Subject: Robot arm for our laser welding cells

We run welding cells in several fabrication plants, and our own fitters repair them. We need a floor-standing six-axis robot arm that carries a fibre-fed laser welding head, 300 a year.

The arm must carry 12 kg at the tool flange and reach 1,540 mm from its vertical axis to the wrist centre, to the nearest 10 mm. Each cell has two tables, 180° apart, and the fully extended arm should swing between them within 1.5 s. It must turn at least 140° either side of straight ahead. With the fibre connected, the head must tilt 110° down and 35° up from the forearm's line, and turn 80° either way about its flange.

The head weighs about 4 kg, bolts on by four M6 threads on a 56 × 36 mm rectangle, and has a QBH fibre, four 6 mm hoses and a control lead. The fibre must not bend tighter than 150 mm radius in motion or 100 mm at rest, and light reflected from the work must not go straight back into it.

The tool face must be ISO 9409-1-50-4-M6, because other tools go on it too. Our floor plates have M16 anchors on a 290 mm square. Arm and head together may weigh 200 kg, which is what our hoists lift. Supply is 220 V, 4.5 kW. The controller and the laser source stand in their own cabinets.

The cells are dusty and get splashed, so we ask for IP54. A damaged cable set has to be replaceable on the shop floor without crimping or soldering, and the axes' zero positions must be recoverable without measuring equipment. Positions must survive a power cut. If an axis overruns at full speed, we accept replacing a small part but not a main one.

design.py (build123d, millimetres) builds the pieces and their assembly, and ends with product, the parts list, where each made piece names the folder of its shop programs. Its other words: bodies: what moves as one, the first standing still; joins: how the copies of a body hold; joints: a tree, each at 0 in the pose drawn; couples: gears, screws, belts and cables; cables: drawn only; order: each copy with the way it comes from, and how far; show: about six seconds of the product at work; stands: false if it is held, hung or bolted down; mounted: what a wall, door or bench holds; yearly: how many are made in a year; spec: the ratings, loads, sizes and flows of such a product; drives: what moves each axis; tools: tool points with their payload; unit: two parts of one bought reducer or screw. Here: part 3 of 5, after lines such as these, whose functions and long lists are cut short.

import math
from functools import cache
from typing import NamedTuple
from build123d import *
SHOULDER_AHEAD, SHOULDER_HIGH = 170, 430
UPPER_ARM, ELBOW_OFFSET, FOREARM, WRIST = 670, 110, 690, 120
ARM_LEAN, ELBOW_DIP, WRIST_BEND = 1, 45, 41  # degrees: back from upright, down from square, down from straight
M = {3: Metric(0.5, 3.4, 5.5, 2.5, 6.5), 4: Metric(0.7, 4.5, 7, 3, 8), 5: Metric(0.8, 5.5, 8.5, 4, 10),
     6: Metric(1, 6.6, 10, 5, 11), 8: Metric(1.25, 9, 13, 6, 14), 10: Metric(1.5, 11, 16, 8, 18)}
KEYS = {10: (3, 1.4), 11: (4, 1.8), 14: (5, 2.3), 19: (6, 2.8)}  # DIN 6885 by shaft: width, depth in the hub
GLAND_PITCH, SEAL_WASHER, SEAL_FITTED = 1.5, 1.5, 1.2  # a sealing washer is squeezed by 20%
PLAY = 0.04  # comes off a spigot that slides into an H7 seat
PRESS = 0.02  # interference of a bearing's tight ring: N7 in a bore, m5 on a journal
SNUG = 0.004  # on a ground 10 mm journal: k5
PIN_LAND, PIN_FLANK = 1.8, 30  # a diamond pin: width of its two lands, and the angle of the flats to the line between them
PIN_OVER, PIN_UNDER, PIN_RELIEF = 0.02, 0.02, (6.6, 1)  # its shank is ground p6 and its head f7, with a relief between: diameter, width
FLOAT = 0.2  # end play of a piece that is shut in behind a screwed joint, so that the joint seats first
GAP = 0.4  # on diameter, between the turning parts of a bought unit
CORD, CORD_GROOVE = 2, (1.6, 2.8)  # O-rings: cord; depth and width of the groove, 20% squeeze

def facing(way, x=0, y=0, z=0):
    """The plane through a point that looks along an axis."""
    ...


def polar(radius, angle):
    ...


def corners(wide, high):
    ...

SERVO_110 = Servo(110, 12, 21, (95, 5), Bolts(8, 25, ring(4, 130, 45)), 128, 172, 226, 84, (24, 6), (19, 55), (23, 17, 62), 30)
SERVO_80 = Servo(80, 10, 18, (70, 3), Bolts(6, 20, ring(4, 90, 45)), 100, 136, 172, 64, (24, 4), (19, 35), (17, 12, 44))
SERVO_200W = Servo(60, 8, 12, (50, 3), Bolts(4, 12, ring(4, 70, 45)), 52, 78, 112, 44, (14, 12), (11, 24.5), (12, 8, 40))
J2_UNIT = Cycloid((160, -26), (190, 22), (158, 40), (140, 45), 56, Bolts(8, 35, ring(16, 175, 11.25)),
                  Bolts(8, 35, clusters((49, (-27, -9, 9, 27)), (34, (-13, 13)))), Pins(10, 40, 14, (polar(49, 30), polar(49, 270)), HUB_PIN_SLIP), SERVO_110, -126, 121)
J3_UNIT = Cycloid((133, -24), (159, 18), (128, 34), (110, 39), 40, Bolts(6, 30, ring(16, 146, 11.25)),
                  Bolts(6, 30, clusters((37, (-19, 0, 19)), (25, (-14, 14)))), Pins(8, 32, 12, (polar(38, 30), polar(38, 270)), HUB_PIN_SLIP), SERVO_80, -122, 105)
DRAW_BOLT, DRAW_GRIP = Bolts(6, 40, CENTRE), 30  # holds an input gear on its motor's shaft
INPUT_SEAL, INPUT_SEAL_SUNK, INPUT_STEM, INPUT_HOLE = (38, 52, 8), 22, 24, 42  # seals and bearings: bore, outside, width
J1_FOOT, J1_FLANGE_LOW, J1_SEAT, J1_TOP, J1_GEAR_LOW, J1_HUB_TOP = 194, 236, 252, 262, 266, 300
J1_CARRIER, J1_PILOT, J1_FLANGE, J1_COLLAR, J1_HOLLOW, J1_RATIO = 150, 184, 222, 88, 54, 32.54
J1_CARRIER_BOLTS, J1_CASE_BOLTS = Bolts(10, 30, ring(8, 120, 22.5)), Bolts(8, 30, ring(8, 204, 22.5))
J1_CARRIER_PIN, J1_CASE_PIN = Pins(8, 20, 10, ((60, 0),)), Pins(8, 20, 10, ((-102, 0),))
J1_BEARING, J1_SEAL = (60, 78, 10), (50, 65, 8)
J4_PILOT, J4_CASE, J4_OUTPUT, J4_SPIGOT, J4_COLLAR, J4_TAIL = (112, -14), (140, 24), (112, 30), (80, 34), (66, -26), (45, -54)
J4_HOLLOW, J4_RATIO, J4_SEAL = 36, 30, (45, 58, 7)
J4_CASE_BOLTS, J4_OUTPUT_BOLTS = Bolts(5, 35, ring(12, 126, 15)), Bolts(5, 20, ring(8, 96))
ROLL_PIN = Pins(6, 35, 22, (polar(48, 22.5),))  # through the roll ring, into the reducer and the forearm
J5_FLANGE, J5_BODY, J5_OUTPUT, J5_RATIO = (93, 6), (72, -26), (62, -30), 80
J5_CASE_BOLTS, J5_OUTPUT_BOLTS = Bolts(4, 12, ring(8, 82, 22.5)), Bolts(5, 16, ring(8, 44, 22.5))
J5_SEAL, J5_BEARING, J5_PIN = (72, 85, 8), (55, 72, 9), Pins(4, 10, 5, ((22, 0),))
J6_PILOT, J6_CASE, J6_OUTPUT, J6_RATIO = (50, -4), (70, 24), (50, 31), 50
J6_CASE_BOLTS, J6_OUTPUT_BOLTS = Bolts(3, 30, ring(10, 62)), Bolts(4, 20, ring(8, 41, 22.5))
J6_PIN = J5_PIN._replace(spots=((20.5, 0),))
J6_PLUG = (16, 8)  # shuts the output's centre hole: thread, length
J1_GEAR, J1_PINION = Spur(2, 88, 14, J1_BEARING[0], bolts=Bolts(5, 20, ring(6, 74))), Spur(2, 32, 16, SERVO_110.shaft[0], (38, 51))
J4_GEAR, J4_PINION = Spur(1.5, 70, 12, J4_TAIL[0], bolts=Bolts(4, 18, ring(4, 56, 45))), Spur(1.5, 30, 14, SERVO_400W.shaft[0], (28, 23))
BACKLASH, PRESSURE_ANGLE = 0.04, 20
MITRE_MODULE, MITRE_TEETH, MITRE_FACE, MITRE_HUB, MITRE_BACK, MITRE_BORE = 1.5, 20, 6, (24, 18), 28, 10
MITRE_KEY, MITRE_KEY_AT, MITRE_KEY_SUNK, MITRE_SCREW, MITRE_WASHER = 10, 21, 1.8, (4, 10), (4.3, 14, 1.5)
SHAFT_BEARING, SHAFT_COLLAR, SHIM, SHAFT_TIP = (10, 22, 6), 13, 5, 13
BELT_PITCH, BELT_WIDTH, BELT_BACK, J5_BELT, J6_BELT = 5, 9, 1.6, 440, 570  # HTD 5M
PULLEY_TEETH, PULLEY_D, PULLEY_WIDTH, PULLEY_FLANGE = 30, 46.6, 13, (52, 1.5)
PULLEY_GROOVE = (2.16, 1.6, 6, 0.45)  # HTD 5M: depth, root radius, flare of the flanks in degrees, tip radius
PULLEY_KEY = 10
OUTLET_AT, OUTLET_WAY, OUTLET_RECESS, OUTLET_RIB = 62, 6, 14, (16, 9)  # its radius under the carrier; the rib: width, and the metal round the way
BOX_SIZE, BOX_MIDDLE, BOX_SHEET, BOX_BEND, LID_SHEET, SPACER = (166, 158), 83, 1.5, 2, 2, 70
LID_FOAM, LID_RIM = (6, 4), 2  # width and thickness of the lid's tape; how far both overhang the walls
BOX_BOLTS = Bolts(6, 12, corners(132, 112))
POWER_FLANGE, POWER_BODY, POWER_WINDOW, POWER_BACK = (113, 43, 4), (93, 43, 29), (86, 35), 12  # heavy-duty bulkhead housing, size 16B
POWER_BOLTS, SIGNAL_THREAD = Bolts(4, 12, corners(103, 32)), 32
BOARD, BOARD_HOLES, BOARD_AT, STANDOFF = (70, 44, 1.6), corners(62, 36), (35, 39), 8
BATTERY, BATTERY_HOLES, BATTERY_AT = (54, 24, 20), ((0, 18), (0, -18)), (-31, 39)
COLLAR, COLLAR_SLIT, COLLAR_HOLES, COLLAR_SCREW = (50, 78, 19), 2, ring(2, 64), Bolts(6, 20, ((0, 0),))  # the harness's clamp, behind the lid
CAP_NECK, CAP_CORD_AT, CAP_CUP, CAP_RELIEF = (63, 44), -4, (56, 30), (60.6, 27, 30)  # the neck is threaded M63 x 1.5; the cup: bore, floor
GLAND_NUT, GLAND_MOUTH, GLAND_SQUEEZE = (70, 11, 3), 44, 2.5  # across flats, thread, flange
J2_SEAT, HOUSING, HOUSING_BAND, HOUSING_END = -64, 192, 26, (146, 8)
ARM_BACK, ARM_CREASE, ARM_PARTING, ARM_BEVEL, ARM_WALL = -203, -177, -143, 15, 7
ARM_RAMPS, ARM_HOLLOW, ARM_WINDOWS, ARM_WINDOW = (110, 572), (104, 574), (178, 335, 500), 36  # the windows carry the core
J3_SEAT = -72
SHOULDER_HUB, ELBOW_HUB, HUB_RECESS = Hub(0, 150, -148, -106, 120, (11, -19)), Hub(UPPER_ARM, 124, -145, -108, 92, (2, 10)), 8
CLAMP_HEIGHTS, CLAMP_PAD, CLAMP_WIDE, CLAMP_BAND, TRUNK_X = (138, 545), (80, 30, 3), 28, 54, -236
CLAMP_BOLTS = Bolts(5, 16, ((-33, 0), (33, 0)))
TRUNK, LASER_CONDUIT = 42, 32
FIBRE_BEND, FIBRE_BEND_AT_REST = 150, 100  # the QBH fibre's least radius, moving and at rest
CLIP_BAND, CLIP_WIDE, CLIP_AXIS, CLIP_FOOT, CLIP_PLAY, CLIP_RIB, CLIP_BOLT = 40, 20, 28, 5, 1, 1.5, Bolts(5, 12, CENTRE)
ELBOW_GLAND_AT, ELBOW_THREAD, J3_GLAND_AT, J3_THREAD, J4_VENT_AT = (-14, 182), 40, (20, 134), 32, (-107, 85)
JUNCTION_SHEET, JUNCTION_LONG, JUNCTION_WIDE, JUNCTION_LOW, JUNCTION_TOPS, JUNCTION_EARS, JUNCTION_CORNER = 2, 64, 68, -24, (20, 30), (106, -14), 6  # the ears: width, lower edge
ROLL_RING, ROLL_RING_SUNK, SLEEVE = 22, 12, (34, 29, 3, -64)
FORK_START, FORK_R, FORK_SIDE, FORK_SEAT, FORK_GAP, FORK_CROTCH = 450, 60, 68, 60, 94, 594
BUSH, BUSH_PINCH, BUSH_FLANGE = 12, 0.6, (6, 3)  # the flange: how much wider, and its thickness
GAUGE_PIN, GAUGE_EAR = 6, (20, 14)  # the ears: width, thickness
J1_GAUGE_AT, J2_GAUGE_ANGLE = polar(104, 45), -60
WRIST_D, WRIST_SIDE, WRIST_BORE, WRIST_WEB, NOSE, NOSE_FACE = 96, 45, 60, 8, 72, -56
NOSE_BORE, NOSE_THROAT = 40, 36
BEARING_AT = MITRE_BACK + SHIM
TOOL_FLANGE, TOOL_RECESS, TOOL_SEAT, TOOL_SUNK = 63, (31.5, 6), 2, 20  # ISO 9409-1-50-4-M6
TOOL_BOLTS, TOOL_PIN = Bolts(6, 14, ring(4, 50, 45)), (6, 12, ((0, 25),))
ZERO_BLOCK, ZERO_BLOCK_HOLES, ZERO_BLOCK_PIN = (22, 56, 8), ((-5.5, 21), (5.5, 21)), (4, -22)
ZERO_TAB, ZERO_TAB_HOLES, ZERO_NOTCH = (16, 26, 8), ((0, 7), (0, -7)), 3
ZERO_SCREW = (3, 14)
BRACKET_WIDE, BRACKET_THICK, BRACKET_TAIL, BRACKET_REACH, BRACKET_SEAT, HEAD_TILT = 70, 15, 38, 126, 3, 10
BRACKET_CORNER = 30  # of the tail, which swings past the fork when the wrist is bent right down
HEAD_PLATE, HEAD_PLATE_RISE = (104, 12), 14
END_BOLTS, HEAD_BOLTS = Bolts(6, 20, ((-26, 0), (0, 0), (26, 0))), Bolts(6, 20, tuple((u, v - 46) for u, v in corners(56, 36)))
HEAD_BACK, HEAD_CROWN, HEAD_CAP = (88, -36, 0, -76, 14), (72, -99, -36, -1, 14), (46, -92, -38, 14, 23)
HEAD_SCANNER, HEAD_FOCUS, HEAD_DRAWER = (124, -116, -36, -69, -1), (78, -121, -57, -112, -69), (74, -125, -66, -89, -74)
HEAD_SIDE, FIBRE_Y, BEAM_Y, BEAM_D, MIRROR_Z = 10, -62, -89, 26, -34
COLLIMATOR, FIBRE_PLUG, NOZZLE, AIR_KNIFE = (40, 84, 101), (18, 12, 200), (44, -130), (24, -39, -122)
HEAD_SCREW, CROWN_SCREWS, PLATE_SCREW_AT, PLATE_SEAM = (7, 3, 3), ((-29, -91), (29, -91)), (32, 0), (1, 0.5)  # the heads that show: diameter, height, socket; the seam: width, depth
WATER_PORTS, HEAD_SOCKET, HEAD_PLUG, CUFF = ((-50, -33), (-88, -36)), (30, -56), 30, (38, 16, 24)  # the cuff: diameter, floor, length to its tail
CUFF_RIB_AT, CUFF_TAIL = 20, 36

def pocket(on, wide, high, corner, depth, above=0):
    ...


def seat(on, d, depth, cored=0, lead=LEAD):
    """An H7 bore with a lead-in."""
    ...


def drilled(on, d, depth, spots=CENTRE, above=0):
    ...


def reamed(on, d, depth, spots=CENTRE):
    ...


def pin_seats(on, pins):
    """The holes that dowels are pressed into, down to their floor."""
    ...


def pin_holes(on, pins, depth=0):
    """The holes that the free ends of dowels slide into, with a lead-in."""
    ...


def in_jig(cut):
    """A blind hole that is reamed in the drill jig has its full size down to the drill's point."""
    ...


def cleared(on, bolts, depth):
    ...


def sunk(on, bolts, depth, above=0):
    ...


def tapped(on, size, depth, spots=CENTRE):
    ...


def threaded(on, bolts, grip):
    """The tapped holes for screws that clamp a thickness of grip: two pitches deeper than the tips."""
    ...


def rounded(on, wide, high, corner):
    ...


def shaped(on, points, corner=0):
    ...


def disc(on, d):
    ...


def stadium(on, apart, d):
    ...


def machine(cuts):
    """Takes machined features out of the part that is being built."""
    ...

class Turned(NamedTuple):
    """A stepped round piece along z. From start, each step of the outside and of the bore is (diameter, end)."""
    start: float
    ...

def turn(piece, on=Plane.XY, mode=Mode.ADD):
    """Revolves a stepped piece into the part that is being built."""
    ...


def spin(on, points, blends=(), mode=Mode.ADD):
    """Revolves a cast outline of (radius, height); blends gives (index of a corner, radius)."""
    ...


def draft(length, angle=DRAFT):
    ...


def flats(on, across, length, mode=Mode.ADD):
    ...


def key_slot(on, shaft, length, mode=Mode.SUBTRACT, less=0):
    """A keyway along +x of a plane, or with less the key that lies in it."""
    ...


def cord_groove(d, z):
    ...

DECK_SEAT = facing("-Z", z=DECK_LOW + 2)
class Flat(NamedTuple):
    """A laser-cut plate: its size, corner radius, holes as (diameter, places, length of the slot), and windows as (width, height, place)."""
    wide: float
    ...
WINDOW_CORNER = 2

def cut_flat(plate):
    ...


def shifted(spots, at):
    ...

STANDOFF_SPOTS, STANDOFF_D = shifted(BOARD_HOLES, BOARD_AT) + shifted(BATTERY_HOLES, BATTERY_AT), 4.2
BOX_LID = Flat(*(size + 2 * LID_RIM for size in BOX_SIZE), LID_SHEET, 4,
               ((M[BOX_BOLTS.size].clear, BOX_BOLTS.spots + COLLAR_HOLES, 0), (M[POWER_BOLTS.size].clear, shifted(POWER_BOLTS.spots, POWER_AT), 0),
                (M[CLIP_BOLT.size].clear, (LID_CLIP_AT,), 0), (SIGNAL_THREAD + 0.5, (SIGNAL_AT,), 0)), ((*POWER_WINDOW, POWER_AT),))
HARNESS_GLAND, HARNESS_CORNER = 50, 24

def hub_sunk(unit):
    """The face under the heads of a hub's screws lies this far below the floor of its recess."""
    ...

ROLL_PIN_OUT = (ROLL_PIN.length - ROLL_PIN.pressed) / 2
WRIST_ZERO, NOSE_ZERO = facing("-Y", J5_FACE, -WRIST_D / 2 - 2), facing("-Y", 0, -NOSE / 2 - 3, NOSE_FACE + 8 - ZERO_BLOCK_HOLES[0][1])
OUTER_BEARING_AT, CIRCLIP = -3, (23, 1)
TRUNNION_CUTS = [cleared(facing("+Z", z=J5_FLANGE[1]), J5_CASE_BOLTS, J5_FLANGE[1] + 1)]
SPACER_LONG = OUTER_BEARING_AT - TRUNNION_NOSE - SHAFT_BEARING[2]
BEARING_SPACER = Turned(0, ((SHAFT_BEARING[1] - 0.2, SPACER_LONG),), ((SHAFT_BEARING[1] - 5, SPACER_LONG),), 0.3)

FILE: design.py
GEAR_SHIM, INNER_SPACER = (Turned(0, ((SHAFT_COLLAR, long),), ((MITRE_BORE + 0.1, long),), 0.2) for long in (SHIM, SPACER_LONG))


def make_bearing_spacer():
    with BuildPart() as spacer:
        turn(BEARING_SPACER)
    return spacer.part


def make_inner_spacer():
    """As long as the outer one, so that the shaft's end screw clamps both inner rings and does not load the balls"""
    with BuildPart() as spacer:
        turn(INNER_SPACER)
    return spacer.part


def make_gear_shim():
    """Sets a mitre gear's distance from the apex"""
    with BuildPart() as shim:
        turn(GEAR_SHIM)
    return shim.part


PULLEY_SEAT, PULLEY_SHAFT = SERVO_200W.collar[1], SERVO_200W.shaft
SHAFT_START = SHAFT_TIP - FORK_SEAT
BEVEL_SHAFT = Turned(SHAFT_START, ((MITRE_BORE + SNUG, OUTER_BEARING_AT + SHAFT_BEARING[2]), (SHAFT_COLLAR, PULLEY_SEAT), (PULLEY_SHAFT[0] - 0.02, PULLEY_SHAFT[1])))
KEY_WIDE, KEY_SUNK, KEY_AT = KEYS[PULLEY_SHAFT[0]][0], 2.5, (PULLEY_SEAT + PULLEY_SHAFT[1]) / 2
END_SCREW, END_WASHER = (3, 8), (3.2, 15, 1)
END_THREAD = tapped(facing("+Z", z=PULLEY_SHAFT[1]), END_SCREW[0], END_SCREW[1])


def key_seat(shaft, z, long, deep):
    wide = KEYS[shaft][0]
    return pocket(facing("+X", shaft / 2, 0, z), wide, long, wide / 2 - 0.01, deep, 0.1)


def mitre_cuts(apex):
    """A shaft's end for a mitre gear: the key's seat, and the thread for the screw that clamps gear, shim and inner rings against the collar."""
    return [key_seat(MITRE_BORE, apex + MITRE_KEY_AT, MITRE_KEY, MITRE_KEY_SUNK), tapped(facing("-Z", z=apex + SHAFT_TIP), MITRE_SCREW[0], MITRE_SCREW[1])]


SHAFT_CUTS = [*mitre_cuts(-FORK_SEAT), key_seat(PULLEY_SHAFT[0], KEY_AT, PULLEY_KEY, KEY_SUNK), END_THREAD]


def make_bevel_shaft():
    """Takes the J6 drive from its pulley through the trunnion"""
    with BuildPart() as shaft:
        turn(BEVEL_SHAFT)
        machine(SHAFT_CUTS)
    return shaft.part


HOUSING_LONG = J6_PILOT[1] - NOSE_FACE - BEARING_AT - FLOAT
BEARING_HOUSING = Turned(0, ((NOSE_BORE - PLAY, HOUSING_LONG),), ((SHAFT_BEARING[1] - PRESS / 2, SHAFT_BEARING[2]), (SHAFT_BEARING[1] - 5, HOUSING_LONG)))


def make_bearing_housing():
    """Carries the J6 input shaft behind its mitre gear"""
    with BuildPart() as housing:
        turn(BEARING_HOUSING)
    return housing.part


FLANGE_LONG = WRIST + NOSE_FACE - J6_OUTPUT[1]
FLANGE_BLANK = Turned(-TOOL_SEAT, ((TOOL_FLANGE - PLAY, FLANGE_LONG),), ((J6_OUTPUT[0], 0), (20, FLANGE_LONG - TOOL_RECESS[1]), (TOOL_RECESS[0], FLANGE_LONG)))
FLANGE_FACE = facing("+Z", z=FLANGE_LONG)
FLANGE_CUTS = [sunk(FLANGE_FACE, J6_OUTPUT_BOLTS, TOOL_SUNK), cleared(FLANGE_FACE, J6_OUTPUT_BOLTS, FLANGE_LONG + 1),
               tapped(FLANGE_FACE, TOOL_BOLTS.size, 11, TOOL_BOLTS.spots), reamed(FLANGE_FACE, TOOL_PIN[0], TOOL_PIN[1] / 2, TOOL_PIN[2]), in_jig(pin_seats(facing("-Z"), J6_PIN)),
               in_jig(reamed(facing("+Y", 0, TOOL_FLANGE / 2, NOSE_FACE - NOSE_ZERO.origin.Z - ZERO_BLOCK_PIN[1] - J6_OUTPUT[1]), ZERO_BLOCK_PIN[0], 5))]


def make_tool_flange():
    """Its face is ISO 9409-1-50-4-M6."""
    with BuildPart() as flange:
        turn(FLANGE_BLANK)
        machine(FLANGE_CUTS)
    return flange.part


ZERO_BLANK = Flat(*ZERO_BLOCK, 2)
ZERO_BLOCK_CUTS = [drilled(facing("+Z", z=ZERO_BLOCK[2]), M[ZERO_SCREW[0]].clear, ZERO_BLOCK[2] + 1, ZERO_BLOCK_HOLES),
                   reamed(facing("+Z", y=ZERO_BLOCK_PIN[1], z=ZERO_BLOCK[2]), ZERO_BLOCK_PIN[0], ZERO_BLOCK[2] + 1)]
ZERO_TAB_CUTS = [drilled(facing("+Z", z=ZERO_TAB[2]), M[ZERO_SCREW[0]].clear, ZERO_TAB[2] + 1, ZERO_TAB_HOLES)]


def make_zero_block():
    with BuildPart() as block:
        add(cut_flat(ZERO_BLANK))
        machine(ZERO_BLOCK_CUTS)
    return block.part


def make_zero_tab():
    with BuildPart() as tab:
        with BuildSketch():
            RectangleRounded(*ZERO_TAB[:2], ZERO_BLANK.corner)
            with Locations(*((side * ZERO_TAB[0] / 2, 0) for side in (-1, 1))):
                Rectangle(2 * ZERO_NOTCH, ZERO_NOTCH, mode=Mode.SUBTRACT)
        extrude(amount=ZERO_TAB[2])
        machine(ZERO_TAB_CUTS)
    return tab.part


# ================================================================ gears
def flank(module, teeth, radius):
    """Half the angle that a tooth takes up at a radius, in degrees."""
    pressure = math.radians(PRESSURE_ANGLE)
    pitch = module * teeth / 2
    there = math.acos(min(1, pitch * math.cos(pressure) / radius))
    return math.degrees((math.pi * module / 2 - BACKLASH) / (2 * pitch) + math.tan(pressure) - pressure - math.tan(there) + there)


def gear_blank(gear):
    outside = ((gear.tip, gear.width), gear.hub) if gear.hub else ((gear.tip, gear.width),)
    return Turned(0, outside, ((gear.bore, outside[-1][1]),))


def set_screw_face(gear):
    return facing("+Y", 0, gear.hub[0] / 2, (gear.width + gear.hub[1]) / 2)


J4_SET_SCREW = (4, 6)


def gear_cuts(gear):
    if gear == J4_PINION:
        return [tapped(set_screw_face(gear), J4_SET_SCREW[0], (gear.hub[0] - gear.bore) / 2 + 3)]
    return [cleared(facing("+Z", z=gear.width), gear.bolts, gear.width + 1)] if gear.bolts else []


def spur_gear(gear):
    """Finish-hobbed in steel that is already tempered to 30 HRC, so that no quench distorts the teeth: the shop can't grind flanks"""
    pitch = gear.module * gear.teeth / 2
    root, foot, tip, step = pitch - 1.25 * gear.module, pitch - gear.module, pitch + gear.module + 0.2, 360 / gear.teeth
    with BuildPart() as wheel:
        turn(gear_blank(gear))
        with BuildSketch(Plane.XY) as gaps:
            with BuildSketch(mode=Mode.PRIVATE) as gap:
                with BuildLine():
                    sides = [[polar(r, step / 2 + side * (step / 2 - flank(gear.module, gear.teeth, r))) for r in (foot, pitch, tip)] for side in (-1, 1)]
                    for side in sides:
                        ThreePointArc(*side)
                    ThreePointArc(sides[0][0], polar(root, step / 2), sides[1][0])
                    Line(sides[0][2], sides[1][2])
                make_face()
            with PolarLocations(0, gear.teeth):
                add(gap.sketch)
        extrude(gaps.sketch, gear.width, mode=Mode.SUBTRACT)
        if gear.hub:
            key_slot(Plane.XY, gear.bore, gear.hub[1])
        if gear_cuts(gear):
            machine(gear_cuts(gear))
    return wheel.part


def make_j1_gear():
    return spur_gear(J1_GEAR)


def make_j1_pinion():
    return spur_gear(J1_PINION)


def make_j4_gear():
    return spur_gear(J4_GEAR)


def make_j4_pinion():
    return spur_gear(J4_PINION)


# ================================================================ head bracket
BRACKET_LOW = BRACKET_SEAT - BRACKET_THICK
BRACKET_END = Plane(Location((0, -BRACKET_REACH, BRACKET_SEAT - BRACKET_THICK / 2), (HEAD_TILT, 0, 0)) * facing("-Y").location)
BRACKET_SUNK = 7
BRACKET_CUTS = [seat(facing("+Z", z=BRACKET_SEAT), TOOL_FLANGE, BRACKET_SEAT),
                reamed(Plane.XY, TOOL_PIN[0], -BRACKET_LOW + 1, tuple((u, -v) for u, v in TOOL_PIN[2])),
                cleared(Plane.XY, TOOL_BOLTS, -BRACKET_LOW + 1), sunk(facing("-Z", z=BRACKET_LOW), TOOL_BOLTS, BRACKET_SUNK),
                threaded(BRACKET_END, END_BOLTS, HEAD_PLATE[1] - BRACKET_SUNK)]


def make_flange_plate():
    """Its end is cut aslant, so that the beam's reflection misses the fibre."""
    with BuildPart() as plate:
        with Locations((0, BRACKET_TAIL, BRACKET_LOW)):
            Box(BRACKET_WIDE, BRACKET_TAIL + BRACKET_REACH + 5, BRACKET_THICK, align=(Align.CENTER, Align.MAX, Align.MIN))
        fillet(plate.edges().filter_by(Axis.Z).group_by(Axis.Y)[-1], BRACKET_CORNER)
        split(bisect_by=BRACKET_END, keep=Keep.BOTTOM)
        machine(BRACKET_CUTS)
    return plate.part


HEAD_PLATE_FACE = facing("+Z", z=HEAD_PLATE[1])
HEAD_PLATE_CUTS = [sunk(HEAD_PLATE_FACE, END_BOLTS, BRACKET_SUNK), cleared(HEAD_PLATE_FACE, END_BOLTS, HEAD_PLATE[1] + 1), cleared(HEAD_PLATE_FACE, HEAD_BOLTS, HEAD_PLATE[1] + 1)]


def make_head_plate():
    with BuildPart() as plate:
        with Locations((0, HEAD_PLATE_RISE, 0)):
            Box(BRACKET_WIDE, *HEAD_PLATE, align=(Align.CENTER, Align.MAX, Align.MIN))
        machine(HEAD_PLATE_CUTS)
    return plate.part


# ================================================================ bought: motors
def round_part(piece, cuts=()):
    with BuildPart() as part:
        turn(piece)
        if cuts:
            machine(cuts)
    return part.part


def fluted(servo, z):
    """A motor's section: square, with a flute at each corner for the screws."""
    with BuildSketch(Plane.XY.offset(z)) as section:
        Rectangle(servo.frame, servo.frame)
        with Locations(*corners(servo.frame, servo.frame)):
            Circle(servo.flute, mode=Mode.SUBTRACT)
        fillet(section.vertices(), 2)
    return section.sketch


def rotor_core(servo):
    return round(0.55 * servo.frame), -servo.stator + 4, -servo.flange - 8


def make_stator(servo):
    core, _, front = rotor_core(servo)
    with BuildPart() as stator:
        extrude(rounded(Plane.XY, servo.frame, servo.frame, servo.frame / 18), -servo.flange)
        extrude(fluted(servo, -servo.stator), servo.stator - servo.flange)
        turn(Turned(-1, ((servo.pilot[0] - PLAY, servo.pilot[1]),)))
        turn(Turned(-servo.stator, ((core + 1, front + 1), (servo.collar[0] + GAP, servo.pilot[1])), edge=0), mode=Mode.SUBTRACT)
        machine([cleared(Plane.XY, servo.bolts, servo.flange)])
    return stator.part


def make_brake(servo):
    with BuildPart() as brake:
        extrude(fluted(servo, -servo.brake), servo.brake - servo.stator)
        chamfer(brake.faces().sort_by(Axis.Z)[-1].edges(), 0.6)
        machine([drilled(Plane.XY.offset(-servo.stator), servo.collar[0] + GAP, servo.brake - servo.stator)])
    return brake.part


def socket_faces(servo):
    """The mouths of the power socket and of the encoder's, which is the smaller: neither takes the other's plug."""
    power, encoder, wide = servo.sockets
    middle = -(servo.brake + servo.length) / 2
    faces = [facing("+X", servo.cap / 2 + round(0.7 * power), side * (wide - size) / 2, middle) for side, size in ((-1, power), (1, encoder))]
    return [facing("+Z", servo.cap / 2 + servo.angled, (power - wide) / 2, middle + power + 2), faces[1]] if servo.angled else faces


def plug_grip(size):
    return round(0.4 * size)


def make_encoder(servo):
    with BuildPart() as cap:
        extrude(disc(Plane.XY.offset(-servo.length), servo.cap), servo.length - servo.brake)
        fillet(cap.edges().sort_by(Axis.Z)[0], servo.cap / 6)
        block = facing("+X", 0, 0, -(servo.brake + servo.length) / 2)
        power, _, wide = servo.sockets
        extrude(rounded(block, wide + 1, power + 4, 4), servo.cap / 2 + 1)
        for face, size in zip(socket_faces(servo), servo.sockets):
            extrude(disc(face, size), -power)
        if servo.angled:
            turn(Turned(0, ((power + 2, servo.cap / 2 + servo.angled + power / 2 + 2),), edge=3), block.shift_origin((0, (power - wide) / 2, block.origin.Z)))
        machine([drilled(Plane.XY.offset(-servo.brake), 8 + GAP, 15)])
    return cap.part


def add_key(shaft, low, high):
    key_slot(Plane.XY.offset(low), shaft, high - low, Mode.ADD, 0.3)


SHAFT_ENDS = {SERVO_200W: [END_THREAD], **{servo: [threaded(Plane.XY.offset(servo.shaft[1]), DRAW_BOLT, DRAW_GRIP)] for servo in (SERVO_110, SERVO_80)}}


def make_rotor(servo):
    core, rear, front = rotor_core(servo)
    with BuildPart() as rotor:
        turn(Turned(-servo.brake - 14, ((8, -servo.brake + 1), (servo.collar[0], rear), (core, front), servo.collar, (servo.shaft[0] - 0.02, servo.shaft[1]))))
        add_key(servo.shaft[0], servo.collar[1] + 1, servo.shaft[1] - 1)
        if servo in SHAFT_ENDS:
            machine(SHAFT_ENDS[servo])
    return rotor.part


def plug_tail(size):
    """Where the lead leaves an angled plug: out along x, and above the mouth."""
    return 1.6 * size, size


def make_plug(size):
    out, up = plug_tail(size)
    with BuildPart() as plug:
        turn(Turned(0, ((size + 5, 0.6 * size), (size, 1.5 * size)), ((size, plug_grip(size)), (0, 1.5 * size))))
        turn(Turned(0, ((0.7 * size, 0.8 * out), (0.8 * size, out))), facing("+X", z=up))
    return plug.part


def plug_length(size):
    return round(2.6 * size)


def make_straight_plug(size):
    long = plug_length(size)
    return round_part(Turned(0, ((size + 5, 0.35 * long), (size + 3, 0.85 * long), (0.8 * size, long)), ((size, plug_grip(size)), (0, long))))


SOCKET_BODY, SOCKET_NUT, SOCKET_STANDS = 14, 3, 4  # behind the wall; its nut; from the wall to the plug


def socket_thread(size):
    return JUNCTION_SHEET + SOCKET_STANDS + plug_grip(size)


def make_panel_socket(size):
    """Moulded on its lead. It stands through a wall from behind, and one thread takes both lock nut and plug."""
    return round_part(Turned(-SOCKET_BODY, ((size, -5), (size + 4, 0), (size - 0.02, socket_thread(size)))))


# ================================================================ bought: reducers
MAIN_BEARING = 12


def main_bearing(bore, outside):
    return round_part(Turned(0, ((outside - 0.02, MAIN_BEARING),), ((bore, MAIN_BEARING),)))


def cycloid_bearings(unit):
    """Bore and outside of the two angular-contact bearings, and where each begins."""
    return (unit.carrier[0] - 20, unit.carrier[0] + 4), (unit.body[1] + 3, unit.nose[1] - MAIN_BEARING - 3)


def make_cycloid_case(unit):
    (_, race), (low, high) = cycloid_bearings(unit)
    with BuildPart() as case:
        turn(Turned(unit.body[1], ((unit.body[0] - PLAY, 0), unit.flange, unit.nose), ((race, low + MAIN_BEARING), (race - 10, high), (race, unit.nose[1])), 1))
        cord_groove(unit.body[0], -6)
        machine([cleared(Plane.XY.offset(unit.flange[1]), unit.case_bolts, unit.flange[1])])
    return case.part


def hub_grip(hub, unit, case_x):
    return case_x - unit.carrier[1] - hub.outer - HUB_RECESS - hub_sunk(unit)


CARRIER_CUTS = {unit: [threaded(Plane.XY.offset(unit.carrier[1]), unit.arm_bolts, hub_grip(hub, unit, case_x)), pin_seats(Plane.XY.offset(unit.carrier[1]), unit.arm_pins)]
                for hub, unit, case_x in ((SHOULDER_HUB, J2_UNIT, J2_SEAT), (ELBOW_HUB, J3_UNIT, J3_SEAT))}


def make_cycloid_carrier(unit):
    """With its crankshafts, spur gears and two lobed discs, drawn as one; grease comes in through its bore."""
    (journal, race), (low, high) = cycloid_bearings(unit)
    outside = ((journal, low + MAIN_BEARING + 1), (race - 10 - GAP, high - 1), (journal, high + MAIN_BEARING + 1), (unit.carrier[0] - PLAY, unit.carrier[1]))
    return round_part(Turned(unit.body[1] + 1, outside, ((INPUT_STEM + GAP, unit.carrier[1] - CORD_GROOVE[0]), (unit.grease, unit.carrier[1])), 0.3), CARRIER_CUTS[unit])


def draw_seat(unit):
    return unit.motor_face + unit.motor.shaft[1] + DRAW_GRIP


def make_input_gear(unit):
    """The reducer's own input gear, bored and keyed for its motor."""
    start, shaft = unit.motor_face + unit.motor.collar[1], unit.motor.shaft
    floor = unit.motor_face + shaft[1] + 2
    with BuildPart() as gear:
        bore = ((shaft[0], floor), (M[DRAW_BOLT.size].clear, draw_seat(unit)), (M[DRAW_BOLT.size].counterbore, 0))
        turn(Turned(start, ((INPUT_SEAL[0], floor + 8), (INPUT_STEM, 0)), bore))
        key_slot(Plane.XY.offset(start), shaft[0], floor - start)
    return gear.part


J1_JOURNAL, J1_RACE, J1_INPUT_D = 144, 168, 72
J1_BEARINGS_AT = (J1_FOOT + 11, J1_TOP - MAIN_BEARING - 3)
J1_CARRIER_CUTS = [threaded(facing("-Z", z=J1_FOOT), J1_CARRIER_BOLTS, J1_FOOT - DECK_SEAT.origin.Z), pin_holes(facing("-Z", z=J1_FOOT), J1_CARRIER_PIN)]
J1_INPUT_CUTS = [tapped(facing("+Z", z=J1_GEAR_LOW), J1_GEAR.bolts.size, 8, J1_GEAR.bolts.spots)]
J1_CORD_AT = J1_SEAT + 4


def make_j1_case():
    low, high = J1_BEARINGS_AT
    with BuildPart() as case:
        turn(Turned(low - 3, ((J1_PILOT, J1_FLANGE_LOW), (J1_FLANGE, J1_SEAT), (J1_PILOT - PLAY, J1_TOP)), ((J1_RACE, low + MAIN_BEARING), (J1_RACE - 10, high), (J1_RACE, J1_TOP)), 1))
        cord_groove(J1_PILOT, J1_CORD_AT)
        face, thick = Plane.XY.offset(J1_SEAT), J1_SEAT - J1_FLANGE_LOW
        machine([cleared(face, J1_CASE_BOLTS, thick), pin_holes(face, J1_CASE_PIN, thick), drilled(face, GAUGE_PIN + 2, thick, (J1_GAUGE_AT,))])
    return case.part


def make_j1_carrier():
    """A crankshaft's bore is open from the foot of the discs, just above the lower main bearing, to the face that stands on the deck's grease outlet."""
    low, high = J1_BEARINGS_AT
    sump = low + MAIN_BEARING + 1 + OUTLET_WAY / 2 + 0.5
    ways = [drilled(facing("-Z", -OUTLET_AT, 0, J1_FOOT), OUTLET_WAY + 2, sump + OUTLET_WAY - J1_FOOT), drilled(facing("-X", -J1_RACE / 2, 0, sump), OUTLET_WAY, J1_RACE / 2 - OUTLET_AT)]
    outside = ((J1_CARRIER - PLAY, low), (J1_JOURNAL, low + MAIN_BEARING + 1), (J1_RACE - 10 - GAP, high - 1), (J1_JOURNAL, J1_TOP - 1))
    return round_part(Turned(J1_FOOT, outside, ((J1_HOLLOW, low + 19.8), (J1_INPUT_D + GAP, J1_TOP - 8.2), (J1_COLLAR + GAP, J1_TOP - 1))), J1_CARRIER_CUTS + ways)


def make_j1_input():
    outside = ((J1_INPUT_D, J1_TOP - 8), (J1_COLLAR, J1_GEAR_LOW), (J1_BEARING[0] - 0.03, J1_HUB_TOP))
    return round_part(Turned(J1_BEARINGS_AT[0] + 20, outside, ((J1_HOLLOW, J1_HUB_TOP),)), J1_INPUT_CUTS)


J4_RACE, J4_WAVE, J4_CORD_AT = 104, 48, -6
J4_OUTPUT_CUTS = [threaded(Plane.XY.offset(J4_OUTPUT[1]), J4_OUTPUT_BOLTS, ROLL_RING - ROLL_RING_SUNK), pin_holes(Plane.XY.offset(J4_OUTPUT[1]), ROLL_PIN, ROLL_PIN_OUT + 1)]
J4_INPUT_CUTS = [tapped(facing("-Z", z=J4_COLLAR[1]), J4_GEAR.bolts.size, 8, J4_GEAR.bolts.spots)]


def make_j4_case():
    with BuildPart() as case:
        turn(Turned(J4_PILOT[1], ((J4_PILOT[0] - PLAY, 0), J4_CASE), ((J4_WAVE + GAP, -8), (J4_RACE, J4_CASE[1])), 1))
        cord_groove(J4_PILOT[0], J4_CORD_AT)
        machine([cleared(Plane.XY.offset(J4_CASE[1]), J4_CASE_BOLTS, J4_CASE[1])])
    return case.part


def make_j4_output():
    outside = ((J4_RACE - GAP, J4_CASE[1] + 0.2), J4_OUTPUT, (J4_SPIGOT[0] - PLAY, J4_SPIGOT[1]))
    return round_part(Turned(-7.8, outside, ((J4_RACE - 24, 8), (J4_WAVE + GAP, J4_SPIGOT[1]))), J4_OUTPUT_CUTS)


def make_j4_input():
    outside = ((J4_TAIL[0] - 0.02, J4_COLLAR[1]), (J4_COLLAR[0], J4_PILOT[1] - 1), (J4_WAVE, -6), (J4_RACE - 24 - GAP, 7.8), (J4_WAVE, J4_OUTPUT[1]))
    return round_part(Turned(J4_TAIL[1], outside, ((J4_HOLLOW, J4_OUTPUT[1]),)), J4_INPUT_CUTS)


J5_RACE, J5_WAVE = 58, 44

J5_OUTPUT_CUTS = [threaded(facing("-Z", z=J5_OUTPUT[1]), J5_OUTPUT_BOLTS, WRIST_WEB), pin_holes(facing("-Z", z=J5_OUTPUT[1]), J5_PIN)]


def make_j5_case():
    case = Turned(J5_BODY[1], ((J5_BODY[0] - PLAY, 0), J5_FLANGE), ((J5_RACE, -4), (SERVO_200W.collar[0] + GAP, J5_FLANGE[1])))
    return round_part(case, TRUNNION_CUTS)


def make_j5_output():
    return round_part(Turned(J5_OUTPUT[1], ((J5_OUTPUT[0] - PLAY, J5_BODY[1] - 0.2), (J5_RACE - GAP, -4.2)), ((0, -15.2), (J5_WAVE + GAP, -4.2))), J5_OUTPUT_CUTS)


def make_j5_input():
    with BuildPart() as wave:
        turn(Turned(-15, ((J5_WAVE, -4.2), SERVO_200W.collar, (PULLEY_SHAFT[0] - 0.02, PULLEY_SHAFT[1]))))
        add_key(PULLEY_SHAFT[0], PULLEY_SEAT + 1, PULLEY_SHAFT[1] - 1)
        machine([END_THREAD])
    return wave.part


J6_RACE, J6_WAVE, J6_CUP = 52, 40, 14.2
J6_OUTPUT_FACE = Plane.XY.offset(J6_OUTPUT[1])
J6_OUTPUT_CUTS = [threaded(J6_OUTPUT_FACE, J6_OUTPUT_BOLTS, FLANGE_LONG - TOOL_SUNK), pin_holes(J6_OUTPUT_FACE, J6_PIN), tapped(J6_OUTPUT_FACE, J6_PLUG[0], J6_OUTPUT[1] - J6_CUP)]


def make_j6_case():
    case = Turned(J6_PILOT[1], ((J6_PILOT[0] - PLAY, 0), J6_CASE), ((SHAFT_COLLAR + GAP, 2), (J6_RACE, J6_CASE[1])))
    return round_part(case, [cleared(Plane.XY.offset(J6_CASE[1]), J6_CASE_BOLTS, J6_CASE[1])])


def make_j6_output():
    """Through its centre hole an anvil backs the wave generator while the bearing is pressed on the input shaft"""
    return round_part(Turned(2.2, ((J6_RACE - GAP, J6_CASE[1]), (J6_OUTPUT[0] - PLAY, J6_OUTPUT[1])), ((J6_WAVE + GAP, J6_CUP), (0, J6_OUTPUT[1]))), J6_OUTPUT_CUTS)


def make_j6_input():
    outside = ((MITRE_BORE + SNUG, NOSE_FACE + BEARING_AT + SHAFT_BEARING[2]), (SHAFT_COLLAR, 2.2), (J6_WAVE, 14))
    return round_part(Turned(NOSE_FACE + SHAFT_TIP, outside), mitre_cuts(NOSE_FACE))


MITRE_TOE = 1 - MITRE_FACE * math.sqrt(2) / (MITRE_MODULE * MITRE_TEETH)  # the teeth's small end, as a share of their large one
MITRE_FRONT = MITRE_TOE * MITRE_MODULE * (MITRE_TEETH / 2 + math.sqrt(2))


def make_mitre_gear():
    """Its apex is the origin; the teeth are those of the spur gear on its back cone."""
    pitch, module, lean = MITRE_MODULE * MITRE_TEETH / 2, MITRE_MODULE, math.sqrt(0.5)
    cone, step, toe = pitch / lean, 360 / MITRE_TEETH, MITRE_TOE

    def heel(rise):
        return pitch + rise * lean, pitch - rise * lean

    def gap(size):
        rises = (-1.25 * module, -0.5 * module, 0, 0.5 * module, 1.3 * module)
        halves = [step / 2 - flank(module, MITRE_TEETH / lean, cone + rise) / lean + 0.15 for rise in rises]
        outline = [(rise, -half) for rise, half in zip(rises, halves)] + [(rise, half) for rise, half in zip(rises, halves)][::-1]
        points = [Vector(*polar(heel(rise)[0], half), heel(rise)[1]) for rise, half in outline]
        return Wire.make_polygon([point * (size * 2 * pitch / (point.X + point.Z)) for point in points])

    (tip_r, tip_z), (back_r, back_z) = heel(module), heel(-2 * module)
    with BuildPart() as gear:
        spin(Plane.XY, [(MITRE_BORE / 2, back_z * toe), (back_r * toe, back_z * toe), (tip_r * toe, tip_z * toe), (tip_r, tip_z), (back_r, back_z),
                        (MITRE_HUB[0] / 2, MITRE_HUB[1]), (MITRE_HUB[0] / 2, MITRE_BACK), (MITRE_BORE / 2, MITRE_BACK)])
        with PolarLocations(0, MITRE_TEETH):
            add(Solid.make_loft([gap(toe - 0.08), gap(1.08)], ruled=True), mode=Mode.SUBTRACT)
        key_slot(Plane.XY, MITRE_BORE, MITRE_BACK)
    return gear.part


# ================================================================ bought: standard parts
def bearing_ring(size, outer):
    bore, outside, wide = size
    split_at = bore + 0.32 * (outside - bore)
    inside, outside = (split_at + 0.6, outside) if outer else (bore, split_at)
    return round_part(Turned(0, ((outside, wide),), ((inside, wide),), 0.3 * outer))


def make_lip_seal(size):
    """DIN 3760; its lip is drawn 0.2 into the shaft."""
    shaft, outside, wide = size[0] / 2, size[1] / 2, size[2]
    with BuildPart() as seal:
        spin(Plane.XY, [(shaft + 0.5, 0), (outside, 0), (outside, wide), (outside - 1.5, wide), (outside - 1.5, 1.5), (shaft + 2, 1.5), (shaft + 2, wide - 1), (shaft + 0.5, wide - 1), (shaft - 0.2, wide - 2.5)])
    return seal.part


def make_o_ring(bore):
    with BuildPart() as cord:
        Torus((bore + CORD) / 2, CORD / 2)
    return cord.part


def make_plain_ring(bore, outside, thick):
    return round_part(Turned(0, ((outside, thick),), ((bore, thick),), 0))


def make_circlip():
    """DIN 472"""
    outside, thick = CIRCLIP
    with BuildPart() as clip:
        with BuildSketch():
            Circle(outside / 2)
            with Locations((0.4, 0)):
                Circle(outside / 2 - 2.1, mode=Mode.SUBTRACT)
            with Locations((outside / 2, 0)):
                Rectangle(8, 6, mode=Mode.SUBTRACT)
        extrude(amount=thick)
    return clip.part


def make_screw(size, length):
    with BuildPart() as screw:
        turn(Turned(-length, ((size, 0), (M[size].head, size)), edge=size / 10))
        flats(Plane.XY.offset(size), M[size].socket, -0.55 * size, Mode.SUBTRACT)
    return screw.part


def make_set_screw(size, length):
    with BuildPart() as screw:
        turn(Turned(-length, ((size, 0),), edge=size / 10))
        flats(Plane.XY, size / 2, -min(size, length) / 2, Mode.SUBTRACT)
    return screw.part


def make_button_screw(size, length):
    with BuildPart() as screw:
        spin(Plane.XY, [(0, -length), (0.4 * size, -length), (size / 2, 0.1 * size - length), (size / 2, 0), (0.95 * size, 0), (0.95 * size, 0.1 * size), (0.75 * size, 0.35 * size), (0.4 * size, 0.55 * size), (0, 0.55 * size)])
        flats(Plane.XY.offset(0.55 * size), 0.6 * size, -0.35 * size, Mode.SUBTRACT)
    return screw.part


def make_grease_plug(size):
    with BuildPart() as plug:
        turn(Turned(-7, ((size, 0), (size + 5, 1.5))))
        flats(Plane.XY.offset(1.5), size + 3, 4.5)
    return plug.part


def make_key(wide, long):
    with BuildPart() as key:
        extrude(stadium(Plane.XY.rotated((0, 0, 90)), long - wide - 0.1, wide - 0.02), wide)
    return key.part


def make_pulley():
    """HTD 5M with one flange; the two of a belt face opposite ways. Each groove has a round root, flared flanks and rounded tips."""
    deep, root, flare, tip = PULLEY_GROOVE
    rim = PULLEY_D / 2
    foot = (rim - deep + root - polar(root, flare)[1], polar(root, flare)[0])
    mouth = shifted([polar(2, flare)], foot)[0]
    with BuildPart() as pulley:
        with BuildSketch() as teeth:
            Circle(rim)
            with BuildSketch(mode=Mode.PRIVATE) as groove:
                with BuildLine():
                    ThreePointArc(foot, (rim - deep, 0), (foot[0], -foot[1]))
                    Polyline(foot, mouth, (mouth[0], -mouth[1]), (foot[0], -foot[1]))
                make_face()
            with PolarLocations(0, PULLEY_TEETH):
                add(groove.sketch, mode=Mode.SUBTRACT)
            fillet(teeth.vertices().filter_by(lambda corner: math.hypot(corner.X, corner.Y) > rim - 0.01), tip)
        extrude(amount=PULLEY_WIDTH)
        turn(Turned(0, (PULLEY_FLANGE,), edge=0.3))
        extrude(disc(Plane.XY, PULLEY_SHAFT[0]), PULLEY_WIDTH, mode=Mode.SUBTRACT)
        key_slot(Plane.XY, PULLEY_SHAFT[0], PULLEY_WIDTH)
    return pulley.part


def make_belt(length):
    """Its back only: the teeth lie in the pulleys' grooves."""
    apart = (length - PULLEY_TEETH * BELT_PITCH) / 2
    with BuildPart() as belt:
        with BuildSketch():
            SlotCenterToCenter(apart, PULLEY_D + 2 * BELT_BACK)
            SlotCenterToCenter(apart, PULLEY_D, mode=Mode.SUBTRACT)
        extrude(amount=BELT_WIDTH / 2, both=True)
    return belt.part


def make_buffer(size):
    """Polyurethane, cast on a steel disc with a stud."""
    d, long, stud = size
    return round_part(Turned(-1.5 * stud, ((stud, 0), (d, long))))


def make_dowel(d, length):
    return round_part(Turned(0, ((d, length),), edge=d / 10))


def make_diamond_pin(d, length, pressed):
    """Its free end bears only on two lands, which look along y."""
    waist = PIN_LAND / 2 + draft(d / 2, PIN_FLANK)
    with BuildPart() as pin:
        add(make_dowel(d + PIN_OVER, length))
        for across, long in ((d - PIN_UNDER, length - pressed), PIN_RELIEF):
            with BuildSketch(Plane.XY.offset(pressed)):
                Circle(d)
                Circle(across / 2, mode=Mode.SUBTRACT)
            extrude(amount=long, mode=Mode.SUBTRACT)
        with BuildSketch(Plane.XY.offset(pressed)):
            Polygon((PIN_LAND / 2, d / 2), (waist, 0), (PIN_LAND / 2, -d / 2), (d, -d / 2), (d, d / 2), align=None)
            mirror(about=Plane.YZ)
        extrude(amount=length - pressed, mode=Mode.SUBTRACT)
    return pin.part


NUTS = {4: (7, 3.2), 5: (8, 4.7)}  # ISO 4032: across flats, height


def make_nut(size):
    across, high = NUTS[size]
    with BuildPart() as nut:
        flats(Plane.XY, across, high)
        extrude(disc(Plane.XY, size), high, mode=Mode.SUBTRACT)
    return nut.part


def make_cable_bush(bore, lanes, long, flange):
    """Rubber, a little larger than its bore, with a tight hole for each lead; it is slit to each hole, which is not drawn"""
    outside = ((bore + BUSH_FLANGE[0], 0),) * flange + ((bore + 1, long),)
    return round_part(Turned(-BUSH_FLANGE[1] * flange, outside, edge=1), [drilled(Plane.XY.offset(long), d - BUSH_PINCH, long + BUSH_FLANGE[1], ((u, v),)) for u, v, d in lanes])


def make_gland_nut():
    across, long, flange = GLAND_NUT
    with BuildPart() as nut:
        flats(Plane.XY.offset(-long), across, long + flange)
        turn(Turned(-long, ((CAP_NECK[0], 0), (GLAND_MOUTH, flange)), edge=0), mode=Mode.SUBTRACT)
    return nut.part


COLLAR_HEAD = facing("+X", 9, (COLLAR[0] + COLLAR[1]) / 4, COLLAR[2] / 2)
COLLAR_THREADS = [tapped(facing("+Z", z=COLLAR[2]), BOX_BOLTS.size, COLLAR[2], COLLAR_HOLES), tapped(COLLAR_HEAD.offset(-COLLAR_HEAD.origin.X - COLLAR_SLIT / 2), COLLAR_SCREW.size, 16)]


def make_harness_clamp():
    """A slit collar, which its screw draws shut round the harness's bush."""
    bore, outside, wide = COLLAR
    with BuildPart() as collar:
        turn(Turned(0, ((outside, wide),), ((bore, wide),)))
        Box(COLLAR_SLIT, outside, wide, align=(Align.CENTER, Align.MIN, Align.MIN), mode=Mode.SUBTRACT)
        machine([*COLLAR_THREADS, sunk(COLLAR_HEAD, COLLAR_SCREW, 0, outside / 2), cleared(COLLAR_HEAD, COLLAR_SCREW, COLLAR_HEAD.origin.X)])
    return collar.part


def make_lid_foam():
    wide, thick = LID_FOAM
    with BuildPart() as foam:
        with BuildSketch():
            RectangleRounded(BOX_LID.wide, BOX_LID.high, BOX_LID.corner)
            Rectangle(BOX_LID.wide - 2 * wide, BOX_LID.high - 2 * wide, mode=Mode.SUBTRACT)
        extrude(amount=-thick)
    return foam.part


EARTH_LUG, LUG_BARREL = (6.4, 12, 1), (5, 17)


def make_earth_lug():
    hole, outside, thick = EARTH_LUG
    d, reach = LUG_BARREL
    with BuildPart() as lug:
        with BuildSketch():
            Circle(outside / 2)
            Rectangle(d - 1, reach - 4, align=(Align.CENTER, Align.MAX))
            Circle(hole / 2, mode=Mode.SUBTRACT)
        extrude(amount=thick)
        turn(Turned(reach - 8, ((d, reach),), edge=0), facing("-Y", z=d / 2 + 0.2))
    return lug.part


def make_core_cap():
    return round_part(Turned(-8, ((ARM_WINDOW + 0.4, 0), (ARM_WINDOW + 8, 2)), ((ARM_WINDOW - 5, 0), (0, 2))))


SPACER_STUD, SPACER_THREAD = 12, tapped(Plane.XY.offset(SPACER), BOX_BOLTS.size, 13)


def make_spacer():
    with BuildPart() as spacer:
        flats(Plane.XY, 10, SPACER)
        turn(Turned(-SPACER_STUD, ((BOX_BOLTS.size, 1),)))
        machine([SPACER_THREAD])
    return spacer.part


def make_standoff():
    return make_plain_ring(3, STANDOFF_D, STANDOFF)


def make_battery():
    wide, deep, high = BATTERY
    with BuildPart() as pack:
        extrude(rounded(Plane.XY, wide, deep, 3), high)
        fillet(pack.edges().group_by(Axis.Z)[-1], 2)
    return pack.part


def make_battery_holder():
    wide, deep, high = BATTERY
    with BuildPart() as holder:
        extrude(rounded(Plane.XY, wide + 3, deep + 3, 4.5), high / 2)
        extrude(rounded(Plane.XY, 12, 2 * BATTERY_HOLES[0][1] + 9, 3), BOARD[2])
        extrude(rounded(Plane.XY.offset(BOARD[2]), wide, deep, 3), high, mode=Mode.SUBTRACT)
        machine([drilled(Plane.XY.offset(BOARD[2]), M[3].clear, BOARD[2], BATTERY_HOLES)])
    return holder.part


class Fitting(NamedTuple):
    """A gland, conduit end or panel socket: thread and its length, the body that stands out, the clear bore, and the thickness of a cap over it."""
    thread: int
    reach: int
    body: tuple
    bore: int
    cap: int = 0


BREATHER, LEAD_GLAND, SIGNAL_SOCKET = Fitting(32, 10, (36, 32), 22, 3), Fitting(20, 10, (24, 26), 10, 8), Fitting(SIGNAL_THREAD, 16, (38, 26), 0)
TRUNK_FITTING, ELBOW_FITTING, J3_FITTING = Fitting(HARNESS_GLAND, 12, (TRUNK + 8, 30), 40), Fitting(ELBOW_THREAD, 11, (TRUNK + 6, 28), 35), Fitting(J3_THREAD, 10, (38, 26), 24)


def make_fitting(fitting):
    d, long = fitting.body
    hollow = Turned(-fitting.reach, ((fitting.bore, long - fitting.cap),), edge=0) if fitting.bore else Turned(long - 16, ((d - 8, long),), edge=0)
    with BuildPart() as gland:
        flats(Plane.XY, d, 6)
        turn(Turned(-fitting.reach, ((fitting.thread, 0), (d - 4, 9), (d, long)), edge=1))
        turn(hollow, mode=Mode.SUBTRACT)
    return gland.part


POWER_PLATE = Flat(*POWER_FLANGE, 4, ((M[POWER_BOLTS.size].clear, POWER_BOLTS.spots, 0),))
POWER_GASKET = POWER_PLATE._replace(thick=SEAL_WASHER, windows=((*POWER_WINDOW, (0, 0)),))


def make_power_socket():
    """Size 16B of DIN EN 175301-801: the housing with the studs for its hood's levers, and the insert, whose back stands through the lid."""
    wide, high, tall = POWER_BODY
    insert = [size - 2 for size in POWER_WINDOW]
    with BuildPart() as socket:
        add(cut_flat(POWER_PLATE))
        extrude(rounded(Plane.XY, wide, high, 5), tall)
        extrude(rounded(Plane.XY, *insert, WINDOW_CORNER), -POWER_BACK)
        extrude(rounded(Plane.XY.offset(tall), *insert, WINDOW_CORNER), -12, mode=Mode.SUBTRACT)
        for x in (-wide / 4, wide / 4):
            extrude(disc(facing("+Y", x, 0, tall / 2), 6), high / 2 + 5, both=True)
    return socket.part


LOCK_NUT = 6


def make_lock_nut(size, rim=5, high=LOCK_NUT):
    with BuildPart() as nut:
        flats(Plane.XY, size + rim, high)
        extrude(disc(Plane.XY, size), high, mode=Mode.SUBTRACT)
    return nut.part


CLAMP_FOOT, CLAMP_AXIS = 8, ARM_BACK - CLAMP_PAD[2] - TRUNK_X


def make_conduit_clamp():
    with BuildPart() as clamp:
        with BuildSketch(facing("-Y")):
            Rectangle(CLAMP_PAD[0] - 2, CLAMP_FOOT, align=(Align.CENTER, Align.MIN))
            Rectangle(CLAMP_BAND, CLAMP_AXIS, align=(Align.CENTER, Align.MIN))
            with Locations((0, CLAMP_AXIS)):
                Circle(CLAMP_BAND / 2)
                with Locations((0, CLAMP_BAND / 2)):
                    RectangleRounded(16, 8, 2)
                Circle(TRUNK / 2, mode=Mode.SUBTRACT)
        extrude(amount=CLAMP_WIDE / 2, both=True)
        machine([cleared(Plane.XY.offset(CLAMP_FOOT), CLAMP_BOLTS, CLAMP_FOOT)])
    return clamp.part


def make_laser_clip(ribbed=False, grips=False):
    """A hinged ring on one screw. The conduit slides and turns in a guide. In a swivel two ribs lie in its corrugations, so that it only turns; a clamp pinches it as well."""
    with BuildPart() as clip:
        with BuildSketch(facing("-Y")):
            Rectangle(CLIP_WIDE + 2, CLIP_AXIS, align=(Align.CENTER, Align.MIN))
            with Locations((0, CLIP_AXIS)):
                Circle(CLIP_BAND / 2)
                Circle((LASER_CONDUIT + (-BUSH_PINCH if grips else CLIP_PLAY)) / 2, mode=Mode.SUBTRACT)
        extrude(amount=CLIP_WIDE / 2, both=True)
        for low in (2 - CLIP_WIDE / 2, CLIP_WIDE / 2 - 2 - CLIP_RIB) * ribbed:
            turn(Turned(low, ((LASER_CONDUIT + 2, low + CLIP_RIB),), ((LASER_CONDUIT - 2 * CLIP_RIB, low + CLIP_RIB),), 0), facing("-Y", z=CLIP_AXIS))
        top = Plane.XY.offset(CLIP_AXIS + CLIP_BAND / 2)
        machine([sunk(top, CLIP_BOLT, CLIP_AXIS + CLIP_BAND / 2 - CLIP_FOOT), cleared(Plane.XY.offset(CLIP_FOOT), CLIP_BOLT, CLIP_FOOT)])
    return clip.part


# ================================================================ bought: the laser head
def head_block(block, edge=1.5, mode=Mode.ADD):
    wide, front, back, low, high = block
    outline = [(-wide / 2, front), (wide / 2, front), (wide / 2, back), (-wide / 2, back)]
    extrude(shaped(Plane.XY.offset(low), outline, edge), high - low, mode=mode)


HEAD_THREADS = [threaded(facing("+Y"), HEAD_BOLTS, HEAD_PLATE[1])]
LENS, FOCUS_LENS_AT, WINDOW_AT, GALVO = (30, 6), -102, -84, 18


def screw_head(on):
    d, high, socket = HEAD_SCREW
    turn(Turned(-1, ((d, high),)), on)
    flats(on.offset(high), socket, 1 - high, Mode.SUBTRACT)


def make_head_body():
    with BuildPart() as body:
        for block in (HEAD_BACK, HEAD_CROWN, HEAD_CAP):
            head_block(block)
        for spot in CROWN_SCREWS:
            screw_head(facing("+Z", *spot, HEAD_CROWN[4]))
        machine([*HEAD_THREADS, drilled(facing("+Z", y=FIBRE_Y, z=HEAD_CAP[4]), BEAM_D, HEAD_CAP[4] - HEAD_CROWN[3]),
                 drilled(facing("-Y", y=HEAD_CROWN[1], z=8), 6, 3), drilled(facing("-X", -HEAD_CROWN[0] / 2, -58, 7), 6, 3)])
    return body.part


def make_head_scanner():
    wide, front, back, low, high = HEAD_SCANNER
    with BuildPart() as scanner:
        head_block(HEAD_SCANNER)
        head_block((44, front + 8, back - 8, low + 8, high - 8), 4, Mode.SUBTRACT)
        machine([drilled(facing("+Z", y=FIBRE_Y, z=high), BEAM_D, 9), drilled(facing("-Z", y=BEAM_Y, z=low), BEAM_D, 9),
                 *(drilled(facing(way, side * wide / 2, y, MIRROR_Z), GALVO, wide / 2) for way, side, y in (("-X", -1, FIBRE_Y), ("+X", 1, BEAM_Y)))])
    return scanner.part


def make_scan_mirror():
    """A galvanometer with its mirror at 45 degrees"""
    with BuildPart() as galvo:
        turn(Turned(10, ((3, 23), (GALVO, HEAD_SCANNER[0] / 2))), facing("+X"))
        Box(24, 24, 3, rotation=(45, 0, 0))
    return galvo.part


def make_water_plate():
    _, front, back, low, high = HEAD_SCANNER
    with BuildPart() as plate:
        extrude(rounded(Plane.XY, back - front - 2, high - low, 2), HEAD_SIDE)
        chamfer(plate.edges().group_by(Axis.Z)[-1], 1)
        with Locations((0, 0, HEAD_SIDE)):
            Box(PLATE_SEAM[0], high - low, 2 * PLATE_SEAM[1], mode=Mode.SUBTRACT)
        screw_head(facing("+Z", *PLATE_SCREW_AT, HEAD_SIDE))
    return plate.part


def make_head_focus():
    wide, front, back, low, high = HEAD_FOCUS
    with BuildPart() as focus:
        head_block(HEAD_FOCUS, 3)
        head_block((HEAD_DRAWER[0] - 12, *HEAD_DRAWER[1:]), 0, Mode.SUBTRACT)
        for z in (HEAD_DRAWER[3] - 2, low + 3):
            with BuildSketch(facing("+Z", y=(front + back) / 2, z=z)):
                Rectangle(wide + 2, back - front + 2)
                RectangleRounded(wide - 2, back - front - 2, 2, mode=Mode.SUBTRACT)
            extrude(amount=1, mode=Mode.SUBTRACT)
        machine([drilled(facing("+Z", y=BEAM_Y, z=high), BEAM_D, high - low), drilled(facing("+Z", y=BEAM_Y, z=FOCUS_LENS_AT + LENS[1]), *LENS)])
    return focus.part


def make_window_drawer():
    wide, front, back, low, high = HEAD_DRAWER
    with BuildPart() as drawer:
        head_block((wide - 12, front + 1, back, low, high), 0)
        head_block((wide, front, HEAD_FOCUS[1], low, high), 1)
        for x in (-20, 20):
            turn(Turned(-1, ((4, 5), (7, 11))), facing("-Y", x, front, (low + high) / 2))
        machine([drilled(facing("+Z", y=BEAM_Y, z=high), BEAM_D, high - low), drilled(facing("+Z", y=BEAM_Y, z=WINDOW_AT + LENS[1]), *LENS)])
    return drawer.part


COLLIMATING_AT = HEAD_CAP[4] + 8


def make_collimator():
    d, shoulder, top = COLLIMATOR
    low = HEAD_CAP[4]
    with BuildPart() as collimator:
        spin(Plane.XY, [(0, low), (d / 2 + 2, low), (d / 2 + 2, low + 12), (d / 2 - 1, low + 12), (d / 2 - 1, low + 36), (d / 2, low + 36), (d / 2, shoulder), (d / 2 - 8, top), (0, top)], [(6, 16)])
        extrude(rounded(facing("+Z", 8, -16, low + 6), 18, 22, 2), 14)
        turn(Turned(low, ((BEAM_D, COLLIMATING_AT), (LENS[0], COLLIMATING_AT + LENS[1]), (BEAM_D, shoulder - 14), (10, top)), edge=0), mode=Mode.SUBTRACT)
    return collimator.part


def make_fibre_plug():
    """QBH, with its cooled steel body and the tail in which the fibre's armour is anchored."""
    top, (body, tail, end) = COLLIMATOR[2], FIBRE_PLUG
    return round_part(Turned(top - 20, ((10, top), (tail, top + 6), (body, top + 16), (tail + 2, top + 50), (body, top + 72), (tail, end))))


FIBRE, HOSE = 8, 6
HOSE_ANGLES, HOSE_TWIST = (150, 216, 90, 283, 10), 180  # water in and out, gas, air, the head's lead; how far they have turned at the conduit's start
HOSE_RING, HOSE_SPLAY = (FIBRE_PLUG[1] + HOSE) / 2 + 1, ((FIBRE_PLUG[0] + HOSE + 1) / 2, -14)  # round the plug's tail; round its body, and where that is from the cuff
HOSE_LANES = tuple(polar(HOSE_RING, angle) for angle in HOSE_ANGLES)


def make_conduit_cuff():
    """Sits on the fibre plug's tail, and centres each hose. A rib holds the laser conduit's end and lets it turn; the flared tail stops its bend at the fibre's radius."""
    d, floor, long = CUFF
    bore, flare = LASER_CONDUIT + CLIP_PLAY, FIBRE_BEND - LASER_CONDUIT / 2
    with BuildPart() as cuff:
        turn(Turned(0, ((d, long),), ((FIBRE_PLUG[1] - BUSH_PINCH, floor), (bore, CUFF_RIB_AT), (LASER_CONDUIT - 2 * CLIP_RIB, CUFF_RIB_AT + CLIP_RIB), (bore, long)), 0))
        chamfer(cuff.edges().group_by(Axis.Z)[0], 1)
        with BuildSketch(Plane.XZ):
            with Locations((bore / 2 + flare, long)):
                Circle(flare)
                Circle(flare - (d - bore) / 2, mode=Mode.SUBTRACT)
            with Locations((0, long)):
                Rectangle(d, CUFF_TAIL, align=Align.MIN, mode=Mode.INTERSECT)
        revolve(axis=Axis.Z)
        fillet(cuff.edges().group_by(Axis.Z)[-1], 1)
        machine([drilled(Plane.XY.offset(floor), HOSE - BUSH_PINCH, floor, HOSE_LANES)])
    return cuff.part


def make_head_plug():
    return round_part(Turned(0, ((12, 8), (11, 22), (9, HEAD_PLUG))))


def make_lens():
    return round_part(Turned(0, (LENS,)))


def make_nozzle():
    d, low = NOZZLE
    top = HEAD_FOCUS[3]
    with BuildPart() as nozzle:
        turn(Turned(low, ((d - 10, low + 6), (d, top)), ((BEAM_D - 4, top),), 1))
        extrude(rounded(facing("+Z", y=-8, z=low - 2), d, d + 20, 4), 2)
        machine([drilled(facing("+Z", z=low), BEAM_D - 4, 2)])
    return nozzle.part


def make_air_knife():
    d, x, z = AIR_KNIFE
    with BuildPart() as knife:
        turn(Turned(0, ((d - 2, 42), (d - 8, 44), (d, 50)), ((0, 44), (d - 10, 50))), facing("-Y", x + 4, HEAD_FOCUS[2] - 1, z - 2))
        extrude(rounded(facing("+Z", x + 9, HEAD_FOCUS[2] - 22, HEAD_FOCUS[3]), 14, 36, 2), -8)
    return knife.part


ELBOW_UP, ELBOW_OUT = 11, 17


def make_hose_elbow():
    with BuildPart() as elbow:
        flats(Plane.XY, 11, 4)
        turn(Turned(3, ((9, ELBOW_UP + 5),)))
        turn(Turned(0, ((8, ELBOW_OUT - 6), (11, ELBOW_OUT))), facing("+Y", z=ELBOW_UP))
    return elbow.part


def make_head_knob():
    return round_part(Turned(0, ((6, 3), (11, 9)), edge=1))


# ================================================================ where the links stand
GROUND = Location()
SHOULDER = Pos(0, -SHOULDER_AHEAD, SHOULDER_HIGH)
ARM = SHOULDER * Rot(-ARM_LEAN, 0, 0)
ELBOW = ARM * Pos(0, 0, UPPER_ARM) * Rot(ELBOW_DIP, 0, 0)
FORE = ELBOW * Pos(0, 0, ELBOW_OFFSET)
